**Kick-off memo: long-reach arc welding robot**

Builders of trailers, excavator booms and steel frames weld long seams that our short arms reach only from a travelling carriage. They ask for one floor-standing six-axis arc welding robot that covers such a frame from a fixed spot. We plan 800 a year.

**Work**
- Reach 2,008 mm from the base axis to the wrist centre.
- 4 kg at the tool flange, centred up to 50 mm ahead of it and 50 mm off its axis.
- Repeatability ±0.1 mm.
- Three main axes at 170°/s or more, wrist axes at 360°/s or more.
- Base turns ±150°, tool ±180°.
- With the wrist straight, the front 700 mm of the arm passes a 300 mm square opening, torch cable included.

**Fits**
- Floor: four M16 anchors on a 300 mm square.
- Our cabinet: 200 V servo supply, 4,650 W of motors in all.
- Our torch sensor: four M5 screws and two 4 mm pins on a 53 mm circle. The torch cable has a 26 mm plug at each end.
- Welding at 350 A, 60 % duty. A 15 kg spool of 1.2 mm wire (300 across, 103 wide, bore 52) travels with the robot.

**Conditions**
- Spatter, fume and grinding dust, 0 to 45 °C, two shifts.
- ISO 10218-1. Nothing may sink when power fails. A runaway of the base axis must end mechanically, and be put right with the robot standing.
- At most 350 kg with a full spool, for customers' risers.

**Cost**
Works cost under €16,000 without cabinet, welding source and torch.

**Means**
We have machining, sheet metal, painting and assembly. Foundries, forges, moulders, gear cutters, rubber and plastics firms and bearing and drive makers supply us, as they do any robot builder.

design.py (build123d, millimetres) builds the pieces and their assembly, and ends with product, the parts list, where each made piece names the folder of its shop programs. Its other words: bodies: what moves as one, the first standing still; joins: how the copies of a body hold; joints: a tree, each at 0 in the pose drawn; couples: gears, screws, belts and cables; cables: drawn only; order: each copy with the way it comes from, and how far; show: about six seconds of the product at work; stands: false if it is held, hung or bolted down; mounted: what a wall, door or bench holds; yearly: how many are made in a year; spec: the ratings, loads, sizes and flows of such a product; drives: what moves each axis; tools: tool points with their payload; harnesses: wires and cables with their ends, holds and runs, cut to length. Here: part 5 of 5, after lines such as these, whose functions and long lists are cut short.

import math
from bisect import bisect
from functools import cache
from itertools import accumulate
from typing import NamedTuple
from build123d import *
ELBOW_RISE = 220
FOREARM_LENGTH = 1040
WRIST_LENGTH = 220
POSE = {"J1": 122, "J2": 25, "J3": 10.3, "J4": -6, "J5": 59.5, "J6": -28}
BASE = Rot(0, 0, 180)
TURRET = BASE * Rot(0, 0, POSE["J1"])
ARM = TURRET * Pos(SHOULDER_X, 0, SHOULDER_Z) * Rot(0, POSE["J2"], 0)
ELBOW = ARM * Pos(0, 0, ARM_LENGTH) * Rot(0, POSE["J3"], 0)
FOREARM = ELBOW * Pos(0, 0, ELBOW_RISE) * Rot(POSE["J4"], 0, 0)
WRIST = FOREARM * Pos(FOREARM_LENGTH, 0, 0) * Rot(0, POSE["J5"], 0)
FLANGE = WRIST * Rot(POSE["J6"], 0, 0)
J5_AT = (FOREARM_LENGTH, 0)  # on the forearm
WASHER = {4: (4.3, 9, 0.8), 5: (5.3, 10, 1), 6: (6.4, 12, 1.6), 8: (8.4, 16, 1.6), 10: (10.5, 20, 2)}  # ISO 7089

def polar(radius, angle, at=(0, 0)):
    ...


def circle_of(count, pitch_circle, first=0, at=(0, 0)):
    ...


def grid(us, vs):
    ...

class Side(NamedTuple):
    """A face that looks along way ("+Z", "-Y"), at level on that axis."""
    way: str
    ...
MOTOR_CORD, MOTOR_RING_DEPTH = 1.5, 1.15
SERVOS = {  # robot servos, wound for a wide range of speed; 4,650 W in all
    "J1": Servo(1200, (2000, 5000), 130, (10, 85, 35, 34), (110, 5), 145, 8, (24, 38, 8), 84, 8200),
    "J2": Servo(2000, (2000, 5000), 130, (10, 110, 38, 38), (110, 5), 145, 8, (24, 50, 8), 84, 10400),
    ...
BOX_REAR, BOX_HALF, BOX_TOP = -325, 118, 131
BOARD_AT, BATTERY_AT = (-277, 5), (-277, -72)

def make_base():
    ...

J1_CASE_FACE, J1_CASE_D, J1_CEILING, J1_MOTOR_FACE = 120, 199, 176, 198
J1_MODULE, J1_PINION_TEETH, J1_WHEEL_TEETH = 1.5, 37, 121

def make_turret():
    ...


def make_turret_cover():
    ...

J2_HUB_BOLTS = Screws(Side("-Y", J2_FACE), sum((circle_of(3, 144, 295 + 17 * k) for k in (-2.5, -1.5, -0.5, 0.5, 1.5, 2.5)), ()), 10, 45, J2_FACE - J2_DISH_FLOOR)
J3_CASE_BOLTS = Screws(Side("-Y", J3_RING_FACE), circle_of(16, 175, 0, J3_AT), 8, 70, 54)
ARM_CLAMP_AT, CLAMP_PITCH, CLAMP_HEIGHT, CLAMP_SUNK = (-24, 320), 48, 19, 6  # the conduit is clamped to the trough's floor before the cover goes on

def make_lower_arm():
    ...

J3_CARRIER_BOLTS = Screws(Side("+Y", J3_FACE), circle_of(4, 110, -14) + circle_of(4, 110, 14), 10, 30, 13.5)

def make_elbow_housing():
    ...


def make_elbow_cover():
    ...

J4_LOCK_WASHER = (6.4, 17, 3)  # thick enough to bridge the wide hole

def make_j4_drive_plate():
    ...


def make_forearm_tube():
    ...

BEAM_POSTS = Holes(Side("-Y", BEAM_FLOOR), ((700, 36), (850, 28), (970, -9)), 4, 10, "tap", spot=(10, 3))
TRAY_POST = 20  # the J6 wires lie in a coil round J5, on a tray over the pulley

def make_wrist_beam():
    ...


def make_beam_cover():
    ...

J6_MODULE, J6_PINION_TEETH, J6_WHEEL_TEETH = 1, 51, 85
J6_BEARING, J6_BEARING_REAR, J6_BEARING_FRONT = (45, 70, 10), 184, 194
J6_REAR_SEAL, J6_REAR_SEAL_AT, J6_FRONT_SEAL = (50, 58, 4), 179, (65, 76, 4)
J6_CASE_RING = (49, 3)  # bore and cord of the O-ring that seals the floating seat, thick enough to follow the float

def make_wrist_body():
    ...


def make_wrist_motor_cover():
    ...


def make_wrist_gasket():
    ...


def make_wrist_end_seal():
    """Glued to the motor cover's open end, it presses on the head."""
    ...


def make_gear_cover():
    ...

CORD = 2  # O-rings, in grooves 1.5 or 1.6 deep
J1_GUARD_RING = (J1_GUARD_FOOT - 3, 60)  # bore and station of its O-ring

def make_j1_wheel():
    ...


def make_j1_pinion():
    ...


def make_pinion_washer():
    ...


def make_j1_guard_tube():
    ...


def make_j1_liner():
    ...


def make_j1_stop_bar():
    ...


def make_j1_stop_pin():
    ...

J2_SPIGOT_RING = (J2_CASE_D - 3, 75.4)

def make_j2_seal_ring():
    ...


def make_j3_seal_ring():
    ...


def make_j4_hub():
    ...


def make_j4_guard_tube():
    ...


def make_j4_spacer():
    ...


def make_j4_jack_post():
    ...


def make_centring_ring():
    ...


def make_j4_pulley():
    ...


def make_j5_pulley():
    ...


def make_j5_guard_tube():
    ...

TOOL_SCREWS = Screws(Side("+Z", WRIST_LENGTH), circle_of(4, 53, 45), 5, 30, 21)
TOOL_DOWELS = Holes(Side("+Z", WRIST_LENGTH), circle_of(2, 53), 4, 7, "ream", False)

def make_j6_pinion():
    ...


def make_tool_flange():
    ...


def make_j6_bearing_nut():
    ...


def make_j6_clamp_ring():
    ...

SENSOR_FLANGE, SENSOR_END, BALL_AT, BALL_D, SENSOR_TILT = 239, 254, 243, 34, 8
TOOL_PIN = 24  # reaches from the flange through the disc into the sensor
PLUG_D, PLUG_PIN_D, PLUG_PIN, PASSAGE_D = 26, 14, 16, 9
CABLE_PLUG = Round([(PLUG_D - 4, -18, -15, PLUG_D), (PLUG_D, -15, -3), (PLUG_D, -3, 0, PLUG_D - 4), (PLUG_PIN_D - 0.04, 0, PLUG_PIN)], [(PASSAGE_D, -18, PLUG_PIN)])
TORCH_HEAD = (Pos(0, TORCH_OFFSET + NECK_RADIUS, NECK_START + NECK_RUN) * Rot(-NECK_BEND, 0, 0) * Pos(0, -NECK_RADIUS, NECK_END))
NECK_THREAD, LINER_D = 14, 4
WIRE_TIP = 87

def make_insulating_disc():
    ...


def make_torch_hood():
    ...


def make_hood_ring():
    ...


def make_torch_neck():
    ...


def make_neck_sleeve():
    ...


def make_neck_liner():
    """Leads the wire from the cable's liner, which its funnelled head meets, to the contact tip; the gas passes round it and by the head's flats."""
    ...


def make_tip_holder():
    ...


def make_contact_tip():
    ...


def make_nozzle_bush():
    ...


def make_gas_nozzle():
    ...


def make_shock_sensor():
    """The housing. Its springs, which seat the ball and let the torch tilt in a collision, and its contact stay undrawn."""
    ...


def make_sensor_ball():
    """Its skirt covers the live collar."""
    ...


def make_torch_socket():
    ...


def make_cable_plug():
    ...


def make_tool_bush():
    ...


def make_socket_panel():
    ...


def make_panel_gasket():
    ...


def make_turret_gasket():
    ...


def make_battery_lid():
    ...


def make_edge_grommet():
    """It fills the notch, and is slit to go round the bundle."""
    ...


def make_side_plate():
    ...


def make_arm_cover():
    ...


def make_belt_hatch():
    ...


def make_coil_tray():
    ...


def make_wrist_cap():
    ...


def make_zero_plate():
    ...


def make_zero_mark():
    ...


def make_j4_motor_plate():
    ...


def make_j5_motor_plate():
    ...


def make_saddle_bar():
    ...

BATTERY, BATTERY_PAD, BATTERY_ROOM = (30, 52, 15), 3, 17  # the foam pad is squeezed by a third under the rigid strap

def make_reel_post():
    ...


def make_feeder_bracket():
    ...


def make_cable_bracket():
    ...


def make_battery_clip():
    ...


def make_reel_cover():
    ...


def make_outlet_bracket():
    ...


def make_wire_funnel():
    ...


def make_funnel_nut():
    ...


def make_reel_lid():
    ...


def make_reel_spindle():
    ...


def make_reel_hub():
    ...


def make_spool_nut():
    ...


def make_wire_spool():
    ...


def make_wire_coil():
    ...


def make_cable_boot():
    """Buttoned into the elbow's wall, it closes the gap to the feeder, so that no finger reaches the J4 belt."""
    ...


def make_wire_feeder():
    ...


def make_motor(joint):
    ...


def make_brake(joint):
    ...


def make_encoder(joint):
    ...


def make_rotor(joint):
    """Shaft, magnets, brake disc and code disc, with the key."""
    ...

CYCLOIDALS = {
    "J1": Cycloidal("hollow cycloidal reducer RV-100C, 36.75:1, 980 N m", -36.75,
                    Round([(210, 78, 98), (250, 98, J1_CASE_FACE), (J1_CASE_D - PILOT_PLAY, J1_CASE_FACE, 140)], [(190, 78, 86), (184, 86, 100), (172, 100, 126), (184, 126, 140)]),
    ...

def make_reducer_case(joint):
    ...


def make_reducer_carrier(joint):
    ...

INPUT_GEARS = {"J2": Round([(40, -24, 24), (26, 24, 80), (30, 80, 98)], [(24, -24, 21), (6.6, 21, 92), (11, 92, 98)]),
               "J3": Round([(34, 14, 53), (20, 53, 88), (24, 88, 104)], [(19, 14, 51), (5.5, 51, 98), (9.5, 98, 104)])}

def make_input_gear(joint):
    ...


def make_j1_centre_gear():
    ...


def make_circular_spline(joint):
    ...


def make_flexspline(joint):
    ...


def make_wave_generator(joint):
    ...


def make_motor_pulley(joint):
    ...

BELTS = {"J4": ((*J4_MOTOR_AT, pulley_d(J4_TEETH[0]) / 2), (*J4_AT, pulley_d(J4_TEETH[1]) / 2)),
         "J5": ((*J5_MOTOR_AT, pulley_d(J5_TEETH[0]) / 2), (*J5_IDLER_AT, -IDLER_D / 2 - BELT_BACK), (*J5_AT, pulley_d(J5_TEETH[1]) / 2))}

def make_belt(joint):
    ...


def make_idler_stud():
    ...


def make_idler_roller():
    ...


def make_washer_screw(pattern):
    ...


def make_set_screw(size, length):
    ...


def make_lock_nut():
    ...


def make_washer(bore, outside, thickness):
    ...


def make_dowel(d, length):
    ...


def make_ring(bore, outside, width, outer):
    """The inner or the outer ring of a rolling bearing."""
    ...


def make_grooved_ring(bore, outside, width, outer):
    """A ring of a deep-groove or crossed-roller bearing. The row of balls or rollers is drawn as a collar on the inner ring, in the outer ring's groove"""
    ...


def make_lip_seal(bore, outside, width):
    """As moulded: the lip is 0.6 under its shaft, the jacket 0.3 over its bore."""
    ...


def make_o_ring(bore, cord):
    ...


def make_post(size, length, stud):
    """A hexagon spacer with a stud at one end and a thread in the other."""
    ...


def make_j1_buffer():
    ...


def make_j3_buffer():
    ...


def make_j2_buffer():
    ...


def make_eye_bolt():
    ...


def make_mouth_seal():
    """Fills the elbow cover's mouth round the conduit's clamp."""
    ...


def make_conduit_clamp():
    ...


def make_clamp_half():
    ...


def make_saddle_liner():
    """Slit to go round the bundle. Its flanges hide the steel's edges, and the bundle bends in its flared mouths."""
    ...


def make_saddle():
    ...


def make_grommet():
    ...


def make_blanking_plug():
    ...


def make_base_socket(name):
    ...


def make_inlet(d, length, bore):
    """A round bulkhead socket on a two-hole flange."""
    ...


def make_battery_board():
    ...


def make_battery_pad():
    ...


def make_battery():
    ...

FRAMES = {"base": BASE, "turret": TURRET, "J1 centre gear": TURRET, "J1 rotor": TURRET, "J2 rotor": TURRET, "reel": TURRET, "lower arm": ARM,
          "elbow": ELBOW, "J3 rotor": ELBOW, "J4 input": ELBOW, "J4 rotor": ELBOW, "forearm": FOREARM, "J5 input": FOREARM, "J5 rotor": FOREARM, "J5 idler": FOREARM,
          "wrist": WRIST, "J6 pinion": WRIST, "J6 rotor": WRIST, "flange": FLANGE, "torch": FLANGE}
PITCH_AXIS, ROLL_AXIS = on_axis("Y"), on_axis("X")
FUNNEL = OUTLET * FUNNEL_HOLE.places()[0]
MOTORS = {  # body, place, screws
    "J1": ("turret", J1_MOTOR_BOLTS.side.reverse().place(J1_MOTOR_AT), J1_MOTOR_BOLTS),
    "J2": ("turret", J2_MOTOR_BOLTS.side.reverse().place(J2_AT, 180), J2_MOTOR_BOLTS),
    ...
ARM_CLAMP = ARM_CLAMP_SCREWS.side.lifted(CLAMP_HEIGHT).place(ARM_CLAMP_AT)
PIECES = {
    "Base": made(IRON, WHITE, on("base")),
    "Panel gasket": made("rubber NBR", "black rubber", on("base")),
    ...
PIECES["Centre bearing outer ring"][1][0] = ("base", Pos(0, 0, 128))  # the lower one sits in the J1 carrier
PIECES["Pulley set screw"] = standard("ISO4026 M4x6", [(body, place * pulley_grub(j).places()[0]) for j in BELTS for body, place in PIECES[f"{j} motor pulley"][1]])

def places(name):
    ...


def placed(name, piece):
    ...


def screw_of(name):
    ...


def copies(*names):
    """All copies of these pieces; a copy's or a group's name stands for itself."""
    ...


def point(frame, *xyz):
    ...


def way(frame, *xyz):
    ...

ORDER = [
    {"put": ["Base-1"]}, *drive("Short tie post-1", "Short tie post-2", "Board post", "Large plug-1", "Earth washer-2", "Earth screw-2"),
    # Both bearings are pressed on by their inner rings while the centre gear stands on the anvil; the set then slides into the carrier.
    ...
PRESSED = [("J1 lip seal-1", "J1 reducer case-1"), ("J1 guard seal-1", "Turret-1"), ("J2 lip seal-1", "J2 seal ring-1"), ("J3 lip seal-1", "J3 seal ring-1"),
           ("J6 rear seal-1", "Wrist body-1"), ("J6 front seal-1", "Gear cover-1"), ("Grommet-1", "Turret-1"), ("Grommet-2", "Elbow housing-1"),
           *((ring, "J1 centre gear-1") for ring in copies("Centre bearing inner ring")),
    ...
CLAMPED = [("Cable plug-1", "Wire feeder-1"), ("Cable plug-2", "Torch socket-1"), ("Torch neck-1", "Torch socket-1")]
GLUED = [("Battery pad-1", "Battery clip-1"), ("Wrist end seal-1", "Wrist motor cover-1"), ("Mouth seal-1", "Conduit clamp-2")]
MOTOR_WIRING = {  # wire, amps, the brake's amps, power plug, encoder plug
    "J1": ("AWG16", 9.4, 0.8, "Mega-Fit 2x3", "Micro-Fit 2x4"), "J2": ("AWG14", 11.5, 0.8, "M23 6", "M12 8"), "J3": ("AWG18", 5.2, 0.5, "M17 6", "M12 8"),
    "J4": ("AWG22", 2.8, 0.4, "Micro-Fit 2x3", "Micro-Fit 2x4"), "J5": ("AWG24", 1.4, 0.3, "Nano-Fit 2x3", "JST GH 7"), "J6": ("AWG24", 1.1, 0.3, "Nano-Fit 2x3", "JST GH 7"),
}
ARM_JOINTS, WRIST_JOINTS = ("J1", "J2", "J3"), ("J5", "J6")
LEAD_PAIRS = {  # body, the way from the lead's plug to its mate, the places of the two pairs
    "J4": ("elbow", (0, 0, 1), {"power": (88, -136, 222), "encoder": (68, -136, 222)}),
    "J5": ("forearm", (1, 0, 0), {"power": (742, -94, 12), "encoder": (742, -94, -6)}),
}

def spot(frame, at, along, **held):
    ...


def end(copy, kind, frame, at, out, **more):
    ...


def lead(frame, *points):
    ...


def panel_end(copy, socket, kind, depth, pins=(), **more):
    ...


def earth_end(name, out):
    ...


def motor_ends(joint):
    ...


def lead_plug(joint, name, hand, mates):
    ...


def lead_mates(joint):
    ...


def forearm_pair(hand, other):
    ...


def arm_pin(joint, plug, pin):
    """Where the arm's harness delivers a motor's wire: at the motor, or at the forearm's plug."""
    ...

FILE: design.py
def motor_wires(joint):
    """net, pin at the base, the motor's plug, its pin, wire, amps."""
    k, (size, amps, brake) = list(SERVOS).index(joint), MOTOR_WIRING[joint][:3]
    thin = size if joint == "J1" else "AWG24"
    power = (("U", size, "red", amps), ("V", size, "white", amps), ("W", size, "black", amps), ("PE", size, "green-yellow", 0), ("BRK+", thin, "yellow", brake), ("BRK-", thin, "brown", brake))
    encoder = ((f"{joint}_5V", f"signal.{5 * k + 1}", "red", 0.08), (f"{joint}_0V", f"signal.{5 * k + 2}", "black", 0.08),
               (f"BAT{k + 1}", f"board.{2 * k + 1}", "orange", 0.001), ("GND", f"board.{2 * k + 2}", "grey", 0.001))
    return [*((f"{joint}_{net}", f"power.{6 * k + pin}", "power", pin, f"{wire} PTFE flex 600 V {colour}", load) for pin, (net, wire, colour, load) in enumerate(power, 1)),
            *((net, source, "encoder", pin, f"AWG26 PTFE flex {colour}", load) for pin, (net, source, colour, load) in enumerate(encoder, 1))]


def data_pair(joint, start, start_pin, finish, finish_pin=5):
    """Thin-walled, so that it bears a twist of 820 degrees a metre."""
    return {"kind": "2x0.08 screened PTFE torsion robot cable", "d": 2.2, "from": start, "to": finish,
            "cores": [[f"{joint}_{net}", str(start_pin + k), str(finish_pin + k), colour, amps]
                      for k, (net, colour, amps) in enumerate((("SD+", "blue", 0.02), ("SD-", "violet", 0.02), ("SHIELD", "drain", 0)))]}


def motor_lead(joint, name, length, *points):
    motor = {key: value for key, value in motor_ends(joint)[f"{joint} {name}"].items() if key in ("on", "at", "out")}
    harness, step = {"J4": ("Arm", "@J4 drive"), "J5": ("Forearm", "@J5 motor")}[joint]
    return {"name": f"{joint} {name} lead", "after": step, "ends": {"motor": {**motor, "by": "lead"}, "plug": lead_plug(joint, name, -1, f"{harness}.{joint} {name}")},
            "runs": [{"via": ["motor", length, *lead(FRAMES[LEAD_PAIRS[joint][0]], *points), "plug"], "cover": "braid"}],
            "cables": [data_pair(joint, "plug", 5, "motor")] * (name == "encoder"),
            "wires": [[net, f"plug.{pin}", f"motor.{pin}", wire, amps] for net, _, plug, pin, wire, amps in motor_wires(joint) if plug == name]}


ARM_HARNESS = {
    "name": "Arm", "after": "@panel",
    "ends": {"power": panel_end("Power socket-1", "power", "solder", 12, (*grid(range(-28, 29, 7), range(-9, 10, 6)), *grid((36,), (0, -8, 8)))),
             "panel earth": earth_end("panel", (0, 0, -1)), "base earth": earth_end("base", (-1, 0, 0)), "arm earth": earth_end("arm", (0, 0, -1)),
             "signal": panel_end("Signal socket-1", "signal", "solder", 12, grid(range(-25, 26, 10), range(-8, 9, 4))),
             "board": {"board": "Battery board-1", "ref": "J3"}, **{name: plug for joint in ARM_JOINTS for name, plug in motor_ends(joint).items()},
             **lead_mates("J4"), **forearm_pair(-1, "Forearm")},
    "holds": {"box": spot(BASE, (-225, 25, 30), (1, 0, 0)), "base": spot(BASE, (-150, 21, 24), (1, 0, 0), tie="Short tie post-2"),
              "well right": spot(TURRET, (10, -56, 274), (0, -0.8, -0.6), tie="Long tie post-2"), "well left": spot(TURRET, (-29, 57, 288), (0, 1, 0), tie="Long tie post-3"),
              **{f"{joint} grommet": spot(place, (0, 0, -3), (0, 0, 1), by=copy) for joint, place, copy in zip(("J2", "J3"), places("Grommet"), copies("Grommet"))},
              "J2 fork": spot(TURRET, (75, 175, 380), (0.5, 0, 1)), "J3 fork": spot(ELBOW, (50, 160, 195), (-0.7, 0, -0.7)),
              **{hold: spot(place, (0, 0, CLAMP_HEIGHT), (0, 1, 0), by=copy, after=step)
                 for hold, place, copy, step in zip(("clamp 1", "clamp 3"), places("Conduit clamp"), copies("Conduit clamp"), ("@side plate", "@elbow cover"))},
              "clamp 2": spot(ARM * ARM_CLAMP, (0, 0, 0), (0, 1, 0), by="Clamp half-2", after="Clamp half-2"),
              "elbow": spot(ELBOW, (110, -128, 205), (0, 0.4, 1), tie="Short tie post-3")},
    "runs": [["power", 125, "box"], ["signal", 100, "box"], ["panel earth", 140, "box"], ["base", 80, "base earth"], ["clamp 2", 70, "arm earth"],
             {"via": ["board", 240, *lead(BASE, (-277, 50, 174), (-276, 76, 125), (-265, 60, 55)), "box"], "cover": "braid"},
             {"via": ["box", 76, "base"], "cover": "ties"},
             # Each bundle has its own greased braid, and follows J1's axis for 250 mm before it turns off to its tie, high in the turret's cover.
             {"via": ["base", 430, *lead(BASE, (-50, 18, 20), (-8, 12, 80), (-8, 12, 190)), *lead(TURRET, (10, -14, 262)), "well right"], "cover": "braid"},
             {"via": ["base", 430, *lead(BASE, (-50, 5, 20), (-18, -6, 80), (-18, -6, 190)), *lead(TURRET, (-16, 20, 262)), "well left"], "cover": "braid"},
             {"via": ["well left", 155, *lead(TURRET, (-14, 84, 292), (6, 64, 300), (0, 22, 302)), "J1 power"], "cover": "braid"},
             {"via": ["well left", 170, *lead(TURRET, (-28, 86, 312), (-24, 45, 345)), "J1 encoder"], "cover": "braid"},
             {"via": ["well left", 75, *lead(TURRET, (-22, 82, 268)), "J2 grommet", 210, *lead(TURRET, (0, 165, 280)), "J2 fork"], "cover": "braid"},
             {"via": ["J2 fork", 140, "J2 power"], "cover": "braid"}, {"via": ["J2 fork", 150, "J2 encoder"], "cover": "braid"},
             {"via": ["well right", 250, *lead(TURRET, (5, -150, 226), (25, -215, 232)), "clamp 1"], "cover": "ties"},
             {"via": ["clamp 1", 610, "clamp 2", 616, "clamp 3"], "cover": "conduit 26"},
             ["clamp 3", 92, "elbow"],
             {"via": ["elbow", 250, *lead(ELBOW, (100, -85, 248), (100, 0, 256)), "J3 grommet", 125, *lead(ELBOW, (95, 135, 225)), "J3 fork"], "cover": "braid"},
             {"via": ["J3 fork", 110, "J3 power"], "cover": "braid"}, {"via": ["J3 fork", 130, "J3 encoder"], "cover": "braid"},
             {"via": ["elbow", 130, *lead(ELBOW, (112, -122, 250), (100, -132, 272)), "J4 power"], "cover": "braid"},
             {"via": ["elbow", 150, *lead(ELBOW, (104, -112, 252), (84, -122, 276)), "J4 encoder"], "cover": "braid"},
             ["clamp 3", 84, "forearm power"], ["clamp 3", 82, "forearm encoder"]],
    "wires": [["PE", "power.37", "base earth.1", "2.5 mm2 flex green-yellow"], ["PE", "power.38", "panel earth.1", "2.5 mm2 flex green-yellow"],
              ["PE", "power.39", "arm earth.1", "AWG18 PTFE flex 600 V green-yellow"],
              *([net, source, "{}.{}".format(*arm_pin(joint, plug, pin)), wire, amps] for joint in SERVOS for net, source, plug, pin, wire, amps in motor_wires(joint))],
    "cables": [data_pair(joint, "signal", 5 * k + 3, *arm_pin(joint, "encoder", 5)) for k, joint in enumerate(SERVOS)],
}

# A coil round J5 winds and unwinds like a clock spring, and spares the short stretch on the axis most of the twist
J5_COIL = [(x, y, z) for radius, angle, y in ((38, 225, -94), (32, 280, -92), (31, 340, -92), (31, 40, -93), (31, 100, -95), (29, 160, -98), (23, 215, -101), (11, 265, -101))
           for x, z in [polar(radius, angle, J5_AT)]]
FOREARM_HARNESS = {
    "name": "Forearm", "after": "@panel",
    "ends": {**forearm_pair(1, "Arm"), **lead_mates("J5"), **motor_ends("J6")},
    "holds": {"elbow": spot(ELBOW, (133, -116, 250), (-0.15, 1, 0), tie="Short tie post-4"), "root": spot(FOREARM, (657, -46, -35), (0.3, -0.85, -0.45), tie="Root tie post-1"),
              **{f"beam {k + 1}": spot(FOREARM, (x, -96, z + side), (1, 0, 0), tie=f"Beam tie post-{k + 1}") for k, ((x, z), side) in enumerate(zip(BEAM_POSTS.points, (7.5, -6.5, 6.5)))},
              "wrist": spot(WRIST, (42, -24, -13.5), (0.94, 0, -0.33), tie="Wrist tie post-1")},
    "runs": [["forearm power", 100, *lead(ELBOW, (130, -165, 264)), "elbow"], ["forearm encoder", 115, *lead(ELBOW, (108, -168, 266)), "elbow"],
             # A slippery, spatter-proof sleeve keeps the wires from the torch cable, whose passage they share.
             {"via": ["elbow", 655, *lead(ELBOW, (116, -70, 242), (112, -25, 218), (150, -13, 212), (235, -13, 212)), *lead(FOREARM, (450, -20, -8), (615, -16, -8)), "root",
                      146, *lead(FOREARM, (659, -92, 0)), "beam 1"], "cover": "sleeve"},
             ["beam 1", 154, "beam 2", 124, "beam 3"],
             {"via": ["beam 3", 380, *lead(FOREARM, *J5_COIL, (FOREARM_LENGTH, -80, 0), (FOREARM_LENGTH, -38, 0)), "wrist"], "cover": "braid"},
             ["beam 1", 110, *lead(FOREARM, (770, -93, 27)), "J5 power"], ["beam 1", 140, *lead(FOREARM, (780, -90, 18)), "J5 encoder"],
             ["wrist", 75, *lead(WRIST, (68, -33, -35)), "J6 power"], ["wrist", 70, *lead(WRIST, (62, -30, -38)), "J6 encoder"]],
    "wires": [[net, "{}.{}".format(*arm_pin(joint, plug, pin)), f"{joint} {plug}.{pin}", wire, amps] for joint in WRIST_JOINTS for net, _, plug, pin, wire, amps in motor_wires(joint)],
    "cables": [data_pair(joint, *arm_pin(joint, "encoder", 5), f"{joint} encoder") for joint in WRIST_JOINTS],
}

FEEDER_CORES = (("FEED+", "red", 1.5), ("FEED+", "pink", 1.5), ("FEED-", "blue", 1.5), ("FEED-", "grey", 1.5), ("VALVE+", "yellow", 0.3), ("VALVE-", "green", 0.3),
                ("SHOCK1", "white", 0.02), ("SHOCK2", "brown", 0.02))
WELDING_HARNESS = {
    "name": "Welding", "after": "@panel",
    "ends": {"current": panel_end("Current inlet-1", "current", "screw", 14, ((-5.5, 0), (5.5, 0)), amps=200, mm2=35), "gas": panel_end("Gas inlet-1", "gas", "fitting", 14),
             "control": panel_end("Feeder inlet-1", "feeder", "solder", 14, circle_of(8, 12)),
             "terminal": end("Wire feeder-1", "screw", ELBOW, (-105, 70, 246), (0, 0, 1), row=way(ELBOW, 1, 0, 0), pitch=12, amps=200, mm2=35),
             "valve": end("Wire feeder-1", "fitting", ELBOW, (-78, 70, 246), (0, 0, 1)), "feeder": end("Wire feeder-1", "M12 8", ELBOW, (-55, 76, 246), (0, 0, 1))},
    "holds": {"box": spot(BASE, (-205, -28, 28), (1, 0, 0)), "base": spot(BASE, (-150, -18, 24), (1, 0, 0), tie="Short tie post-1"),
              "well": spot(TURRET, (-23, -56, 252), (0, -0.4, -0.9), tie="Long tie post-1"), "fork": spot(ELBOW, (-60, -15, 340), (-0.4, 1, -0.1)),
              **{f"saddle {k}": spot(place, (0, 0, 0), (0, 0, 1), by=f"Saddle liner-{k}", after=f"Saddle-{k}") for k, place in enumerate(places("Saddle liner"), 1)}},
    "runs": [["current", 140, "box"], ["gas", 115, "box"], ["control", 125, "box"], {"via": ["box", 56, "base"], "cover": "ties"},
             {"via": ["base", 655, *lead(BASE, (-45, -16, 18), (12, -8, 80), (12, -8, 185)),  # a loop under the turret's cover spreads J1's twist
                      *lead(TURRET, (12, 20, 310), (10, -8, 368), (-10, -48, 325)), "well"], "cover": "braid"},
             {"via": ["well", 406, *lead(TURRET, (-70, -130, 240), (-165, -185, 250), (-170, -250, 250)), "saddle 1", 165, "saddle 2", 485, "saddle 3"], "cover": "sleeve"},
             {"via": ["saddle 3", 352, "saddle 4"], "cover": "ties"},
             {"via": ["saddle 4", 430, *lead(ARM, (0, -285, 720)), "saddle 5", 440, *lead(ELBOW, (110, -235, 255), (20, -140, 335)), "fork"], "cover": "sleeve"},
             ["fork", 150, "terminal"], ["fork", 140, "valve"], {"via": ["fork", 125, "feeder"], "cover": "shrink"}],
    "wires": [["WELD+", f"current.{pin}", f"terminal.{pin}", "35 mm2 silicone flex black", 136] for pin in (1, 2)],
    "cables": [{"kind": "black PU hose", "d": 8, "from": "gas", "to": "valve"},  # the control cores go as four thin pairs, which bear 620 degrees a metre
               *({"kind": "2x0.34 black PTFE torsion robot cable", "d": 2.9, "from": "control", "to": "feeder",
                  "cores": [[net, str(pin), str(pin), colour, amps] for pin, (net, colour, amps) in enumerate(FEEDER_CORES[k:k + 2], k + 1)]} for k in range(0, len(FEEDER_CORES), 2))],
}

HARNESSES = [
    ARM_HARNESS, FOREARM_HARNESS, WELDING_HARNESS,
    motor_lead("J4", "power", 205, (58, -36, 144), (94, -56, 162), (96, -110, 166)), motor_lead("J4", "encoder", 225, (36, -40, 144), (88, -56, 166), (84, -112, 170)),
    motor_lead("J5", "power", 202, (658, -13, -62), (650, -75, -45), (668, -88, 0)), motor_lead("J5", "encoder", 227, (650, 12, -68), (652, -70, -66), (662, -100, -25)),
    {"name": "Torch", "after": "Cable plug-2",
     "ends": {name: end(copy, "mould", place, (0, 0, CABLE_PLUG.outside[0][1]), (0, 0, -1)) for name, copy, place in zip(("feeder", "torch"), copies("Cable plug"), places("Cable plug"))},
     "runs": [{"via": ["feeder", 1214, *lead(FOREARM, (240, 0, 0), (620, 0, -15), (790, 0, 55), (900, 0, 95), (1000, 0, 45)), *lead(WRIST, (90, 0, 0)), "torch"], "cover": "sleeve"}],
     "wires": [["WELD+", f"feeder.{pin}", f"torch.{pin}", "16 mm2 silicone flex black", 68] for pin in range(1, 5)],
     "cables": [{"kind": "black PU hose", "d": 6, "from": "feeder", "to": "torch"}, {"kind": "steel spiral liner hose", "d": 4.5, "from": "feeder", "to": "torch"},
                {"kind": "2x0.25 robot cable", "d": 3.8, "from": "feeder", "to": "torch", "cores": [["SHOCK1", "5", "5", "white", 0.02], ["SHOCK2", "6", "6", "brown", 0.02]]}]},
    {"name": "Battery", "after": "Battery clip-1",
     "ends": {"pack": end("Battery-1", "lead", BASE, (BATTERY_AT[0], BATTERY_AT[1] + BATTERY[1] / 2, BOX_TOP + 10), (0, 1, 0)), "board": {"board": "Battery board-1", "ref": "J1"}},
     "runs": [["pack", 70, *lead(BASE, (-280, -37, 160), (-285, -30, 172)), "board"]],
     "wires": [["PACK1", "pack.1", "board.1", "AWG26 red", 0.001], ["GND", "pack.2", "board.2", "AWG26 black", 0.001]]},
]


if __name__ == "__main__":
    assembly = Compound(children=[
        *placed("Base", make_base()),  # Base
        *placed("Panel gasket", make_panel_gasket()),  # Panel gasket
        *placed("Socket panel", make_socket_panel()),  # Socket panel
        *placed("Panel screw", screw_of("Panel screw")),  # Panel screw
        *placed("Power socket", make_base_socket("power")),  # Power socket
        *placed("Signal socket", make_base_socket("signal")),  # Signal socket
        *placed("Earth screw", screw_of("Earth screw")),  # Earth screw
        *placed("Earth washer", make_washer(4.3, 8, WASHER[4][2])),  # Earth washer
        *placed("Socket screw", screw_of("Socket screw")),  # Socket screw
        *placed("Current inlet", make_inlet(28, 30, 13)),  # Current inlet
        *placed("Feeder inlet", make_inlet(24, 18, 18)),  # Feeder inlet
        *placed("Gas inlet", make_inlet(14, 28, 5)),  # Gas inlet
        *placed("Inlet screw", screw_of("Inlet screw")),  # Inlet screw
        *placed("Battery board", make_battery_board()),  # Battery board
        *placed("Board post", make_post(3, 10, 5)),  # Board post
        *placed("Board screw", screw_of("Board screw")),  # Board screw
        *placed("Battery", make_battery()),  # Battery
        *placed("Battery clip", make_battery_clip()),  # Battery clip
        *placed("Battery pad", make_battery_pad()),  # Battery pad
        *placed("Battery screw", screw_of("Battery screw")),  # Battery screw
        *placed("Battery lid", make_battery_lid()),  # Battery lid
        *placed("Lid screw", screw_of("Lid screw")),  # Lid screw
        *placed("J1 stop bar", make_j1_stop_bar()),  # J1 stop bar
        *placed("J1 stop bolt", screw_of("J1 stop bolt")),  # J1 stop bolt
        *placed("J1 stop pin", make_j1_stop_pin()),  # J1 stop pin
        *placed("J1 buffer", make_j1_buffer()),  # J1 buffer
        *placed("Short tie post", make_post(6, 44, 9)),  # Short tie post
        *placed("J1 reducer case", make_reducer_case("J1")),  # J1 reducer case
        *placed("J1 reducer carrier", make_reducer_carrier("J1")),  # J1 reducer carrier
        *placed("J1 main bearing outer ring", make_ring(*CYCLOIDALS["J1"].bearing[:3], outer=True)),  # J1 main bearing outer ring
        *placed("J1 main bearing inner ring", make_ring(*CYCLOIDALS["J1"].bearing[:3], outer=False)),  # J1 main bearing inner ring
        *placed("J1 lip seal", make_lip_seal(*CYCLOIDALS["J1"].seal[:3])),  # J1 lip seal
        *placed("J1 case O-ring", make_o_ring(CYCLOIDALS["J1"].case_rings[0], CORD)),  # J1 case O-ring
        *placed("J1 face O-ring", make_o_ring(CYCLOIDALS["J1"].face_ring[0], CORD)),  # J1 face O-ring
        *placed("J1 motor O-ring", make_o_ring(SERVOS["J1"].pilot[0], MOTOR_CORD)),  # J1 motor O-ring
        *placed("J1 carrier bolt", screw_of("J1 carrier bolt")),  # J1 carrier bolt
        *placed("J1 case bolt", screw_of("J1 case bolt")),  # J1 case bolt
        *placed("J1 guard tube", make_j1_guard_tube()),  # J1 guard tube
        *placed("J1 guard O-ring", make_o_ring(J1_GUARD_RING[0], CORD)),  # J1 guard O-ring
        *placed("J1 guard screw", screw_of("J1 guard screw")),  # J1 guard screw
        *placed("J1 liner", make_j1_liner()),  # J1 liner
        *placed("J1 guard seal", make_lip_seal(68, 86, 7)),  # J1 guard seal
        *placed("J1 centre gear", make_j1_centre_gear()),  # J1 centre gear
        *placed("Centre bearing inner ring", make_grooved_ring(80, 100, 10, outer=False)),  # Centre bearing inner ring
        *placed("Centre bearing outer ring", make_grooved_ring(80, 100, 10, outer=True)),  # Centre bearing outer ring
        *placed("J1 wheel", make_j1_wheel()),  # J1 wheel
        *placed("J1 wheel screw", screw_of("J1 wheel screw")),  # J1 wheel screw
        *placed("J1 pinion", make_j1_pinion()),  # J1 pinion
        *placed("Pinion washer", make_pinion_washer()),  # Pinion washer
        *placed("J1 shaft screw", screw_of("J1 shaft screw")),  # J1 shaft screw
        *placed("J1 motor", make_motor("J1")),  # J1 motor
        *placed("J1 brake", make_brake("J1")),  # J1 brake
        *placed("J1 encoder", make_encoder("J1")),  # J1 encoder
        *placed("J1 rotor", make_rotor("J1")),  # J1 rotor
        *placed("J1 motor screw", screw_of("J1 motor screw")),  # J1 motor screw
        *placed("Turret", make_turret()),  # Turret
        *placed("Turret gasket", make_turret_gasket()),  # Turret gasket
        *placed("Turret cover", make_turret_cover()),  # Turret cover
        *placed("Turret cover screw", screw_of("Turret cover screw")),  # Turret cover screw
        *placed("Side plate", make_side_plate()),  # Side plate
        *placed("Side plate screw", screw_of("Side plate screw")),  # Side plate screw
        *placed("Long tie post", make_post(6, 100, 9)),  # Long tie post
        *placed("Eye bolt", make_eye_bolt()),  # Eye bolt
        *placed("J2 buffer", make_j2_buffer()),  # J2 buffer
        *placed("Grommet", make_grommet()),  # Grommet
        *placed("Grease plug", make_set_screw(8, 8)),  # Grease plug
        *placed("Large plug", make_set_screw(12, 12)),  # Large plug
        *placed("J2 reducer case", make_reducer_case("J2")),  # J2 reducer case
        *placed("J2 reducer carrier", make_reducer_carrier("J2")),  # J2 reducer carrier
        *placed("J2 main bearing outer ring", make_ring(*CYCLOIDALS["J2"].bearing[:3], outer=True)),  # J2 main bearing outer ring
        *placed("J2 main bearing inner ring", make_ring(*CYCLOIDALS["J2"].bearing[:3], outer=False)),  # J2 main bearing inner ring
        *placed("J2 lip seal", make_lip_seal(*CYCLOIDALS["J2"].seal[:3])),  # J2 lip seal
        *placed("J2 case O-ring", make_o_ring(CYCLOIDALS["J2"].case_rings[0], CORD)),  # J2 case O-ring
        *placed("J2 face O-ring", make_o_ring(CYCLOIDALS["J2"].face_ring[0], CORD)),  # J2 face O-ring
        *placed("J2 motor O-ring", make_o_ring(SERVOS["J2"].pilot[0], MOTOR_CORD)),  # J2 motor O-ring
        *placed("J2 case bolt", screw_of("J2 case bolt")),  # J2 case bolt
        *placed("J2 seal ring", make_j2_seal_ring()),  # J2 seal ring
        *placed("J2 spigot O-ring", make_o_ring(J2_SPIGOT_RING[0], CORD)),  # J2 spigot O-ring
        *placed("J2 ring screw", screw_of("J2 ring screw")),  # J2 ring screw
        *placed("J2 input gear", make_input_gear("J2")),  # J2 input gear
        *placed("J2 shaft screw", screw_of("J2 shaft screw")),  # J2 shaft screw
        *placed("J2 motor", make_motor("J2")),  # J2 motor
        *placed("J2 brake", make_brake("J2")),  # J2 brake
        *placed("J2 encoder", make_encoder("J2")),  # J2 encoder
        *placed("J2 rotor", make_rotor("J2")),  # J2 rotor
        *placed("J2 motor screw", screw_of("J2 motor screw")),  # J2 motor screw
        *placed("Lower arm", make_lower_arm()),  # Lower arm
        *placed("J2 hub bolt", make_washer_screw(J2_HUB_BOLTS)),  # J2 hub bolt
        *placed("J3 stop screw", screw_of("J3 stop screw")),  # J3 stop screw
        *placed("J3 buffer", make_j3_buffer()),  # J3 buffer
        *placed("Arm cover", make_arm_cover()),  # Arm cover
        *placed("Arm cover screw", screw_of("Arm cover screw")),  # Arm cover screw
        *placed("J3 reducer case", make_reducer_case("J3")),  # J3 reducer case
        *placed("J3 reducer carrier", make_reducer_carrier("J3")),  # J3 reducer carrier
        *placed("J3 main bearing outer ring", make_ring(*CYCLOIDALS["J3"].bearing[:3], outer=True)),  # J3 main bearing outer ring
        *placed("J3 main bearing inner ring", make_ring(*CYCLOIDALS["J3"].bearing[:3], outer=False)),  # J3 main bearing inner ring
        *placed("J3 lip seal", make_lip_seal(*CYCLOIDALS["J3"].seal[:3])),  # J3 lip seal
        *placed("J3 case O-ring", make_o_ring(CYCLOIDALS["J3"].case_rings[0], CORD)),  # J3 case O-ring
        *placed("J3 face O-ring", make_o_ring(CYCLOIDALS["J3"].face_ring[0], CORD)),  # J3 face O-ring
        *placed("J3 motor O-ring", make_o_ring(SERVOS["J3"].pilot[0], MOTOR_CORD)),  # J3 motor O-ring
        *placed("J3 case bolt", make_washer_screw(J3_CASE_BOLTS)),  # J3 case bolt
        *placed("J3 seal ring", make_j3_seal_ring()),  # J3 seal ring
        *placed("J3 carrier bolt", make_washer_screw(J3_CARRIER_BOLTS)),  # J3 carrier bolt
        *placed("J3 input gear", make_input_gear("J3")),  # J3 input gear
        *placed("J3 shaft screw", screw_of("J3 shaft screw")),  # J3 shaft screw
        *placed("J3 motor", make_motor("J3")),  # J3 motor
        *placed("J3 brake", make_brake("J3")),  # J3 brake
        *placed("J3 encoder", make_encoder("J3")),  # J3 encoder
        *placed("J3 rotor", make_rotor("J3")),  # J3 rotor
        *placed("J3 motor screw", screw_of("J3 motor screw")),  # J3 motor screw
        *placed("Elbow housing", make_elbow_housing()),  # Elbow housing
        *placed("Blanking plug", make_blanking_plug()),  # Blanking plug
        *placed("Elbow cover", make_elbow_cover()),  # Elbow cover
        *placed("Elbow cover screw", screw_of("Elbow cover screw")),  # Elbow cover screw
        *placed("Elbow blanking screw", screw_of("Elbow blanking screw")),  # Elbow blanking screw
        *placed("Zero mark", make_zero_mark()),  # Zero mark
        *placed("Zero mark screw", screw_of("Zero mark screw")),  # Zero mark screw
        *placed("J4 drive plate", make_j4_drive_plate()),  # J4 drive plate
        *placed("J4 plate bolt", screw_of("J4 plate bolt")),  # J4 plate bolt
        *placed("J4 dowel", make_dowel(6, 16)),  # J4 dowel
        *placed("J4 circular spline", make_circular_spline("J4")),  # J4 circular spline
        *placed("J4 flexspline", make_flexspline("J4")),  # J4 flexspline
        *placed("J4 wave generator", make_wave_generator("J4")),  # J4 wave generator
        *placed("J4 case screw", screw_of("J4 case screw")),  # J4 case screw
        *placed("J4 through bolt", screw_of("J4 through bolt")),  # J4 through bolt
        *placed("J4 pulley", make_j4_pulley()),  # J4 pulley
        *placed("J4 pulley screw", screw_of("J4 pulley screw")),  # J4 pulley screw
        *placed("J4 motor", make_motor("J4")),  # J4 motor
        *placed("J4 brake", make_brake("J4")),  # J4 brake
        *placed("J4 encoder", make_encoder("J4")),  # J4 encoder
        *placed("J4 rotor", make_rotor("J4")),  # J4 rotor
        *placed("J4 motor screw", screw_of("J4 motor screw")),  # J4 motor screw
        *placed("J4 motor plate", make_j4_motor_plate()),  # J4 motor plate
        *placed("J4 spacer", make_j4_spacer()),  # J4 spacer
        *placed("J4 jack post", make_j4_jack_post()),  # J4 jack post
        *placed("J4 slot washer", make_washer(*J4_LOCK_WASHER)),  # J4 slot washer
        *placed("J4 spacer screw", screw_of("J4 spacer screw")),  # J4 spacer screw
        *placed("J4 lock screw", screw_of("J4 lock screw")),  # J4 lock screw
        *placed("J4 jack screw", screw_of("J4 jack screw")),  # J4 jack screw
        *placed("J4 motor pulley", make_motor_pulley("J4")),  # J4 motor pulley
        *placed("J4 belt", make_belt("J4")),  # J4 belt
        *placed("J4 hub", make_j4_hub()),  # J4 hub
        *placed("J4 output screw", screw_of("J4 output screw")),  # J4 output screw
        *placed("J4 guard tube", make_j4_guard_tube()),  # J4 guard tube
        *placed("J4 guard screw", screw_of("J4 guard screw")),  # J4 guard screw
        *placed("Zero plate", make_zero_plate()),  # Zero plate
        *placed("Zero plate screw", screw_of("Zero plate screw")),  # Zero plate screw
        *placed("Forearm tube", make_forearm_tube()),  # Forearm tube
        *placed("Collar screw", screw_of("Collar screw")),  # Collar screw
        *placed("Tube plug", make_set_screw(5, 5)),  # Tube plug
        *placed("Forearm dowel", make_dowel(5, 12)),  # Forearm dowel
        *placed("Centring ring", make_centring_ring()),  # Centring ring
        *placed("Wrist beam", make_wrist_beam()),  # Wrist beam
        *placed("Beam screw", screw_of("Beam screw")),  # Beam screw
        *placed("Root blanking screw", screw_of("Root blanking screw")),  # Root blanking screw
        *placed("Beam cover", make_beam_cover()),  # Beam cover
        *placed("Beam cover screw", screw_of("Beam cover screw")),  # Beam cover screw
        *placed("Beam cover plug", make_set_screw(4, 4)),  # Beam cover plug
        *placed("Belt hatch", make_belt_hatch()),  # Belt hatch
        *placed("Hatch screw", screw_of("Hatch screw")),  # Hatch screw
        *placed("Beam tie post", make_post(4, 36, 7)),  # Beam tie post
        *placed("Root tie post", make_post(4, 105, 7)),  # Root tie post
        *placed("J5 motor", make_motor("J5")),  # J5 motor
        *placed("J5 brake", make_brake("J5")),  # J5 brake
        *placed("J5 encoder", make_encoder("J5")),  # J5 encoder
        *placed("J5 rotor", make_rotor("J5")),  # J5 rotor
        *placed("J5 motor screw", screw_of("J5 motor screw")),  # J5 motor screw
        *placed("J5 motor plate", make_j5_motor_plate()),  # J5 motor plate
        *placed("J5 slot washer", make_washer(*WASHER[4])),  # J5 slot washer
        *placed("J5 plate screw", screw_of("J5 plate screw")),  # J5 plate screw
        *placed("J5 motor pulley", make_motor_pulley("J5")),  # J5 motor pulley
        *placed("J5 belt", make_belt("J5")),  # J5 belt
        *placed("Idler stud", make_idler_stud()),  # Idler stud
        *placed("Idler roller", make_idler_roller()),  # Idler roller
        *placed("J5 circular spline", make_circular_spline("J5")),  # J5 circular spline
        *placed("J5 flexspline", make_flexspline("J5")),  # J5 flexspline
        *placed("J5 wave generator", make_wave_generator("J5")),  # J5 wave generator
        *placed("J5 case screw", screw_of("J5 case screw")),  # J5 case screw
        *placed("J5 pulley", make_j5_pulley()),  # J5 pulley
        *placed("J5 set screw", make_set_screw(3, 6)),  # J5 set screw
        *placed("J5 output screw", screw_of("J5 output screw")),  # J5 output screw
        *placed("J5 guard tube", make_j5_guard_tube()),  # J5 guard tube
        *placed("J5 guard screw", screw_of("J5 guard screw")),  # J5 guard screw
        *placed("Tray post", make_post(4, TRAY_POST, 5)),  # Tray post
        *placed("Coil tray", make_coil_tray()),  # Coil tray
        *placed("Tray screw", screw_of("Tray screw")),  # Tray screw
        *placed("Wrist body", make_wrist_body()),  # Wrist body
        *placed("Wrist blanking screw", screw_of("Wrist blanking screw")),  # Wrist blanking screw
        *placed("Wrist tie post", make_post(3, 12, 5)),  # Wrist tie post
        *placed("Wrist cap", make_wrist_cap()),  # Wrist cap
        *placed("Wrist cap screw", screw_of("Wrist cap screw")),  # Wrist cap screw
        *placed("Wrist motor cover", make_wrist_motor_cover()),  # Wrist motor cover
        *placed("Wrist gasket", make_wrist_gasket()),  # Wrist gasket
        *placed("Wrist end seal", make_wrist_end_seal()),  # Wrist end seal
        *placed("Motor cover screw", screw_of("Motor cover screw")),  # Motor cover screw
        *placed("J6 motor", make_motor("J6")),  # J6 motor
        *placed("J6 brake", make_brake("J6")),  # J6 brake
        *placed("J6 encoder", make_encoder("J6")),  # J6 encoder
        *placed("J6 rotor", make_rotor("J6")),  # J6 rotor
        *placed("J6 motor screw", screw_of("J6 motor screw")),  # J6 motor screw
        *placed("J6 circular spline", make_circular_spline("J6")),  # J6 circular spline
        *placed("J6 flexspline", make_flexspline("J6")),  # J6 flexspline
        *placed("J6 wave generator", make_wave_generator("J6")),  # J6 wave generator
        *placed("J6 set screw", make_set_screw(3, 5)),  # J6 set screw
        *placed("J6 case screw", screw_of("J6 case screw")),  # J6 case screw
        *placed("J6 case O-ring", make_o_ring(*J6_CASE_RING)),  # J6 case O-ring
        *placed("J6 jack screw", make_set_screw(5, 10)),  # J6 jack screw
        *placed("J6 pinion", make_j6_pinion()),  # J6 pinion
        *placed("J6 pinion screw", screw_of("J6 pinion screw")),  # J6 pinion screw
        *placed("Tool flange", make_tool_flange()),  # Tool flange
        *placed("J6 bearing inner ring", make_grooved_ring(*J6_BEARING, outer=False)),  # J6 bearing inner ring
        *placed("J6 bearing outer ring", make_grooved_ring(*J6_BEARING, outer=True)),  # J6 bearing outer ring
        *placed("J6 bearing nut", make_j6_bearing_nut()),  # J6 bearing nut
        *placed("J6 clamp ring", make_j6_clamp_ring()),  # J6 clamp ring
        *placed("J6 clamp screw", screw_of("J6 clamp screw")),  # J6 clamp screw
        *placed("J6 rear seal", make_lip_seal(*J6_REAR_SEAL)),  # J6 rear seal
        *placed("J6 front seal", make_lip_seal(*J6_FRONT_SEAL)),  # J6 front seal
        *placed("Gear cover", make_gear_cover()),  # Gear cover
        *placed("Gear cover screw", screw_of("Gear cover screw")),  # Gear cover screw
        *placed("Wrist dowel", make_dowel(4, 10)),  # Wrist dowel
        *placed("Insulating disc", make_insulating_disc()),  # Insulating disc
        *placed("Tool pin", make_dowel(TOOL_DOWELS.d, TOOL_PIN)),  # Tool pin
        *placed("Shock sensor", make_shock_sensor()),  # Shock sensor
        *placed("Sensor ball", make_sensor_ball()),  # Sensor ball
        *placed("Torch socket", make_torch_socket()),  # Torch socket
        *placed("Cable plug", make_cable_plug()),  # Cable plug
        *placed("Plug screw", screw_of("Plug screw")),  # Plug screw
        *placed("Tool bush", make_tool_bush()),  # Tool bush
        *placed("Tool screw", make_washer_screw(TOOL_SCREWS)),  # Tool screw
        *placed("Torch hood", make_torch_hood()),  # Torch hood
        *placed("Hood ring", make_hood_ring()),  # Hood ring
        *placed("Torch hood screw", screw_of("Torch hood screw")),  # Torch hood screw
        *placed("Torch neck", make_torch_neck()),  # Torch neck
        *placed("Neck screw", screw_of("Neck screw")),  # Neck screw
        *placed("Neck sleeve", make_neck_sleeve()),  # Neck sleeve
        *placed("Neck liner", make_neck_liner()),  # Neck liner
        *placed("Tip holder", make_tip_holder()),  # Tip holder
        *placed("Contact tip", make_contact_tip()),  # Contact tip
        *placed("Nozzle bush", make_nozzle_bush()),  # Nozzle bush
        *placed("Gas nozzle", make_gas_nozzle()),  # Gas nozzle
        *placed("Feeder bracket", make_feeder_bracket()),  # Feeder bracket
        *placed("Feeder bracket screw", screw_of("Feeder bracket screw")),  # Feeder bracket screw
        *placed("Wire feeder", make_wire_feeder()),  # Wire feeder
        *placed("Cable boot", make_cable_boot()),  # Cable boot
        *placed("Feeder screw", screw_of("Feeder screw")),  # Feeder screw
        *placed("Reel post", make_reel_post()),  # Reel post
        *placed("Post bolt", screw_of("Post bolt")),  # Post bolt
        *placed("Outlet bracket", make_outlet_bracket()),  # Outlet bracket
        *placed("Outlet screw", screw_of("Outlet screw")),  # Outlet screw
        *placed("Wire funnel", make_wire_funnel()),  # Wire funnel
        *placed("Funnel nut", make_funnel_nut()),  # Funnel nut
        *placed("Reel cover", make_reel_cover()),  # Reel cover
        *placed("Reel lid", make_reel_lid()),  # Reel lid
        *placed("Reel lid washer", make_washer(8.4, 24, 2)),  # Reel lid washer
        *placed("Reel lid screw", screw_of("Reel lid screw")),  # Reel lid screw
        *placed("Reel spindle", make_reel_spindle()),  # Reel spindle
        *placed("Reel hub", make_reel_hub()),  # Reel hub
        *placed("Spindle ring", make_washer(6.4, 12, 2)),  # Spindle ring
        *placed("Spool nut", make_spool_nut()),  # Spool nut
        *placed("Spindle screw", screw_of("Spindle screw")),  # Spindle screw
        *placed("Wire spool", make_wire_spool()),  # Wire spool
        *placed("Wire coil", make_wire_coil()),  # Wire coil
        *placed("Conduit clamp", make_conduit_clamp()),  # Conduit clamp
        *placed("Cable bracket", make_cable_bracket()),  # Cable bracket
        *placed("Bracket screw", screw_of("Bracket screw")),  # Bracket screw
        *placed("Mouth seal", make_mouth_seal()),  # Mouth seal
        *placed("Clamp half", make_clamp_half()),  # Clamp half
        *placed("Clamp screw", screw_of("Clamp screw")),  # Clamp screw
        *placed("Arm bracket screw", screw_of("Arm bracket screw")),  # Arm bracket screw
        *placed("Saddle bar", make_saddle_bar()),  # Saddle bar
        *placed("Saddle", make_saddle()),  # Saddle
        *placed("Saddle liner", make_saddle_liner()),  # Saddle liner
        *placed("Saddle screw", screw_of("Saddle screw")),  # Saddle screw
        *placed("Plate saddle screw", screw_of("Plate saddle screw")),  # Plate saddle screw
        *placed("Arm bracket nut", make_lock_nut()),  # Arm bracket nut
        *placed("Edge grommet", make_edge_grommet()),  # Edge grommet
        *placed("Pulley set screw", make_set_screw(4, 6)),  # Pulley set screw
    ])

# ---------------------------------------------------------------- product
RANGES = {"J1": (-170, 170), "J2": (-100, 155), "J3": (-150, 85), "J4": (-155, 155), "J5": (-135, 135), "J6": (-205, 205)}

RATINGS = {  # N m rated and peak, degrees a second; the motor's rated torque x ratio x efficiency, or what the reducer bears if that is less
    "J1": (585, 1630, 195),  # 5.73 x 120.2 x 0.85; 3,900 rpm
    "J2": (900, 2690, 200),  # 9.55 x 111 x 0.85; 3,700 rpm
    "J3": (390, 1020, 200),  # 3.82 x 120 x 0.85; 4,000 rpm
    "J4": (61, 183, 420),  # 1.27 x 80 x 0.6; 5,600 rpm
    "J5": (22, 43, 420),  # the reducer; the motor gives 0.477 x 80 x 0.7; 5,600 rpm
    "J6": (6.5, 14.5, 600),  # the reducer's 4 and 9 through the gears; the motor gives 0.318 x 50 x 0.7; 5,000 rpm
}


def hinge(name, parent, child, frame, **more):
    limits = {"range": [round(end - POSE[name], 1) for end in RANGES[name]]} if name in RANGES else {}
    return {"name": name, "type": "hinge", "on": parent, "moves": child, "at": point(frame, 0, 0, 0), "axis": way(frame, 0, 0, 1), **limits, **more}


def spinner(name, parent, piece, station, **more):
    return hinge(name, parent, name, places(piece)[0] * Pos(0, 0, station), **more)


def couple(follows, driver, between, **how):
    return {"follows": follows, "drive": driver, "between": copies(*between), **how}


product = {
    "name": "Long-reach six-axis arc welding robot",
    "yearly": 800,
    "pieces": {name: card if "bought" in card else {"folder": name.lower().replace(" ", "_"), **card} for name, (card, _) in PIECES.items()},
    "bodies": {body: [f"{name}-{k + 1}" for name, (_, spots) in PIECES.items() for k, (owner, _) in enumerate(spots) if owner == body] for body in FRAMES},
    "joins": [*([a, b, "press"] for a, b in PRESSED), *([a, b, "clamp"] for a, b in CLAMPED), *([a, b, "glue"] for a, b in GLUED)],
    "joints": [
        hinge("J1", "base", "turret", TURRET * Side("+Z", 113).place()),
        hinge("J2", "turret", "lower arm", ARM * Side("+Y", -53).place()),
        hinge("J3", "lower arm", "elbow", ELBOW * Side("+Y", -83).place()),
        hinge("J4", "elbow", "forearm", FOREARM * Side("+X", 198).place()),
        hinge("J5", "forearm", "wrist", WRIST * Side("+Y", -50).place()),
        hinge("J6", "wrist", "flange", FLANGE * Side("+X", (J6_BEARING_REAR + J6_BEARING_FRONT) / 2).place()),
        spinner("J1 centre gear", "turret", "J1 centre gear", J1_CEILING),
        *(spinner(f"{joint} rotor", MOTORS[joint][0], f"{joint} rotor", 0) for joint in MOTORS),
        spinner("J4 input", "elbow", "J4 wave generator", 186),
        spinner("J5 input", "forearm", "J5 wave generator", 62),
        spinner("J5 idler", "forearm", "Idler roller", 7),
        spinner("J6 pinion", "wrist", "J6 flexspline", 180),
        spinner("reel", "turret", "Reel hub", 60, holds_by=["Reel spindle-1", "Reel hub-1"]),
        hinge("shock sensor", "flange", "torch", FLANGE * Side("+X", BALL_AT).place(), type="ball", holds_by=["Shock sensor-1", "Sensor ball-1"],
              range={swing: [-SENSOR_TILT, SENSOR_TILT] for swing in ("tilt", "lean", "turn")}, flexes="Torch hood-1"),  # the rubber hood bends with the torch
    ],
    "couples": [
        couple("J1 centre gear", "J1", ["J1 centre gear", "J1 reducer carrier"], ratio=CYCLOIDALS["J1"].ratio, unit=True),
        couple("J1 rotor", "J1 centre gear", ["J1 pinion", "J1 wheel"], ratio=J1_WHEEL_TEETH / J1_PINION_TEETH),
        *(couple(f"{joint} rotor", joint, [f"{joint} input gear", f"{joint} reducer carrier"], ratio=-CYCLOIDALS[joint].ratio, unit=True) for joint in INPUT_GEARS),
        couple("J4 input", "J4", ["J4 wave generator", "J4 flexspline"], ratio=-50, unit=True),
        couple("J5 input", "J5", ["J5 wave generator", "J5 flexspline"], ratio=80, unit=True),
        *(couple(f"{joint} rotor", f"{joint} input", [f"{joint} motor pulley", f"{joint} pulley"], belt=f"{joint} belt-1") for joint in BELTS),
        couple("J5 idler", "J5 input", ["Idler roller", "J5 pulley"], belt="J5 belt-1", crossed=True),
        couple("J6 pinion", "J6", ["J6 pinion", "Tool flange"], ratio=-J6_WHEEL_TEETH / J6_PINION_TEETH),
        couple("J6 rotor", "J6 pinion", ["J6 wave generator", "J6 flexspline"], ratio=-30, unit=True),
    ],
    "drives": [{"joint": joint, "by": [f"{joint} motor-1", f"{joint} rotor-1"], "rated": rated, "peak": peak, "speed": speed, "brake": True} for joint, (rated, peak, speed) in RATINGS.items()],
    "tools": [{"on": "Tool flange-1", "at": point(FLANGE, WRIST_LENGTH, 0, 0), "payload_kg": 4}],
    "harnesses": HARNESSES,
    "cables": [  # the welding wire: its conduit from the reel to the feeder, with the bend guard there, and its end at the contact tip.
        {"d": 11, "finish": "#1fa3dc plastic", "through": [
            ["turret", point(TURRET * FUNNEL, 0, 0, 10), way(TURRET * FUNNEL, 0, 0, 1)],
            ["elbow", point(ELBOW, -125, 115, -20), way(ELBOW, 0.45, 0.1, 0.9)], ["elbow", point(ELBOW, -20, 150, 165), way(ELBOW, 0.1, 0.7, 0.7)],
            ["elbow", point(ELBOW, 80, 340, 275), way(ELBOW, 0.6, 0.8, 0.1)], ["elbow", point(ELBOW, 165, 345, 135), way(ELBOW, 0.1, -0.3, -1)],
            ["elbow", point(ELBOW, 0, 250, -95), way(ELBOW, -0.8, -0.3, -0.5)], ["elbow", point(ELBOW, -290, 10, -20), way(ELBOW, -0.7, -0.3, 0.6)],
            ["elbow", point(ELBOW, -365, 0, 53), way(ELBOW, -0.7, 0, 0.7)]]},
        {"d": 13, "finish": "black rubber", "through": [
            ["elbow", point(ELBOW, -365, 0, 53), way(ELBOW, -0.7, 0, 0.7)], ["elbow", point(ELBOW, -425, 0, 145), way(ELBOW, 0.2, 0, 1)], ["elbow", point(ELBOW, -385, 0, 180), way(ELBOW, 1, 0, 0.45)]]},
        {"d": 20, "finish": "black rubber", "through": [["elbow", point(ELBOW, -385, 0, 180), way(ELBOW, 1, 0, 0.45)], ["elbow", point(ELBOW, -215, 0, ELBOW_RISE), way(ELBOW, 1, 0, 0)]]},
        {"d": 1.2, "finish": "copper", "through": [["torch", point(FLANGE * ROLL_AXIS * TORCH_HEAD, 0, 0, z), way(FLANGE * ROLL_AXIS * TORCH_HEAD, 0, 0, 1)] for z in (60, WIRE_TIP)]},
    ],
    "order": ORDER,
    "show": [
        {"move": {"J2": -32, "J3": 8, "J5": 20}, "seconds": 1},
        {"move": {"J1": -24, "J2": 7, "J3": -9, "J4": 25, "J5": 4, "J6": -50}, "seconds": 1.2},
        {"move": {"J1": 0, "J2": 0, "J3": 0, "J4": 0, "J5": 0, "J6": 0, "reel": 240}, "seconds": 2.4, "steady": True},
        {"move": {"J1": -70, "J2": -45, "J3": -15, "J4": -90, "J5": -100, "J6": 220}, "seconds": 1.6},
    ],
    "spec": {"grams": 306000, "volts": 200, "watts": 4650, "mates": [["Base-1", "holes 300"]],
             "flows": [{"of": "shielding gas", "bar": 0.3, "in": point(FLANGE, WRIST_LENGTH, (PASSAGE_D + LINER_D) / 4, 0), "out": point(FLANGE * ROLL_AXIS * TORCH_HEAD, 5.5, 0, 68), "bore": 2}]},
    "stands": False,
    "mounted": ["Base-1"],  # by four M16 anchors, which belong to the floor
}
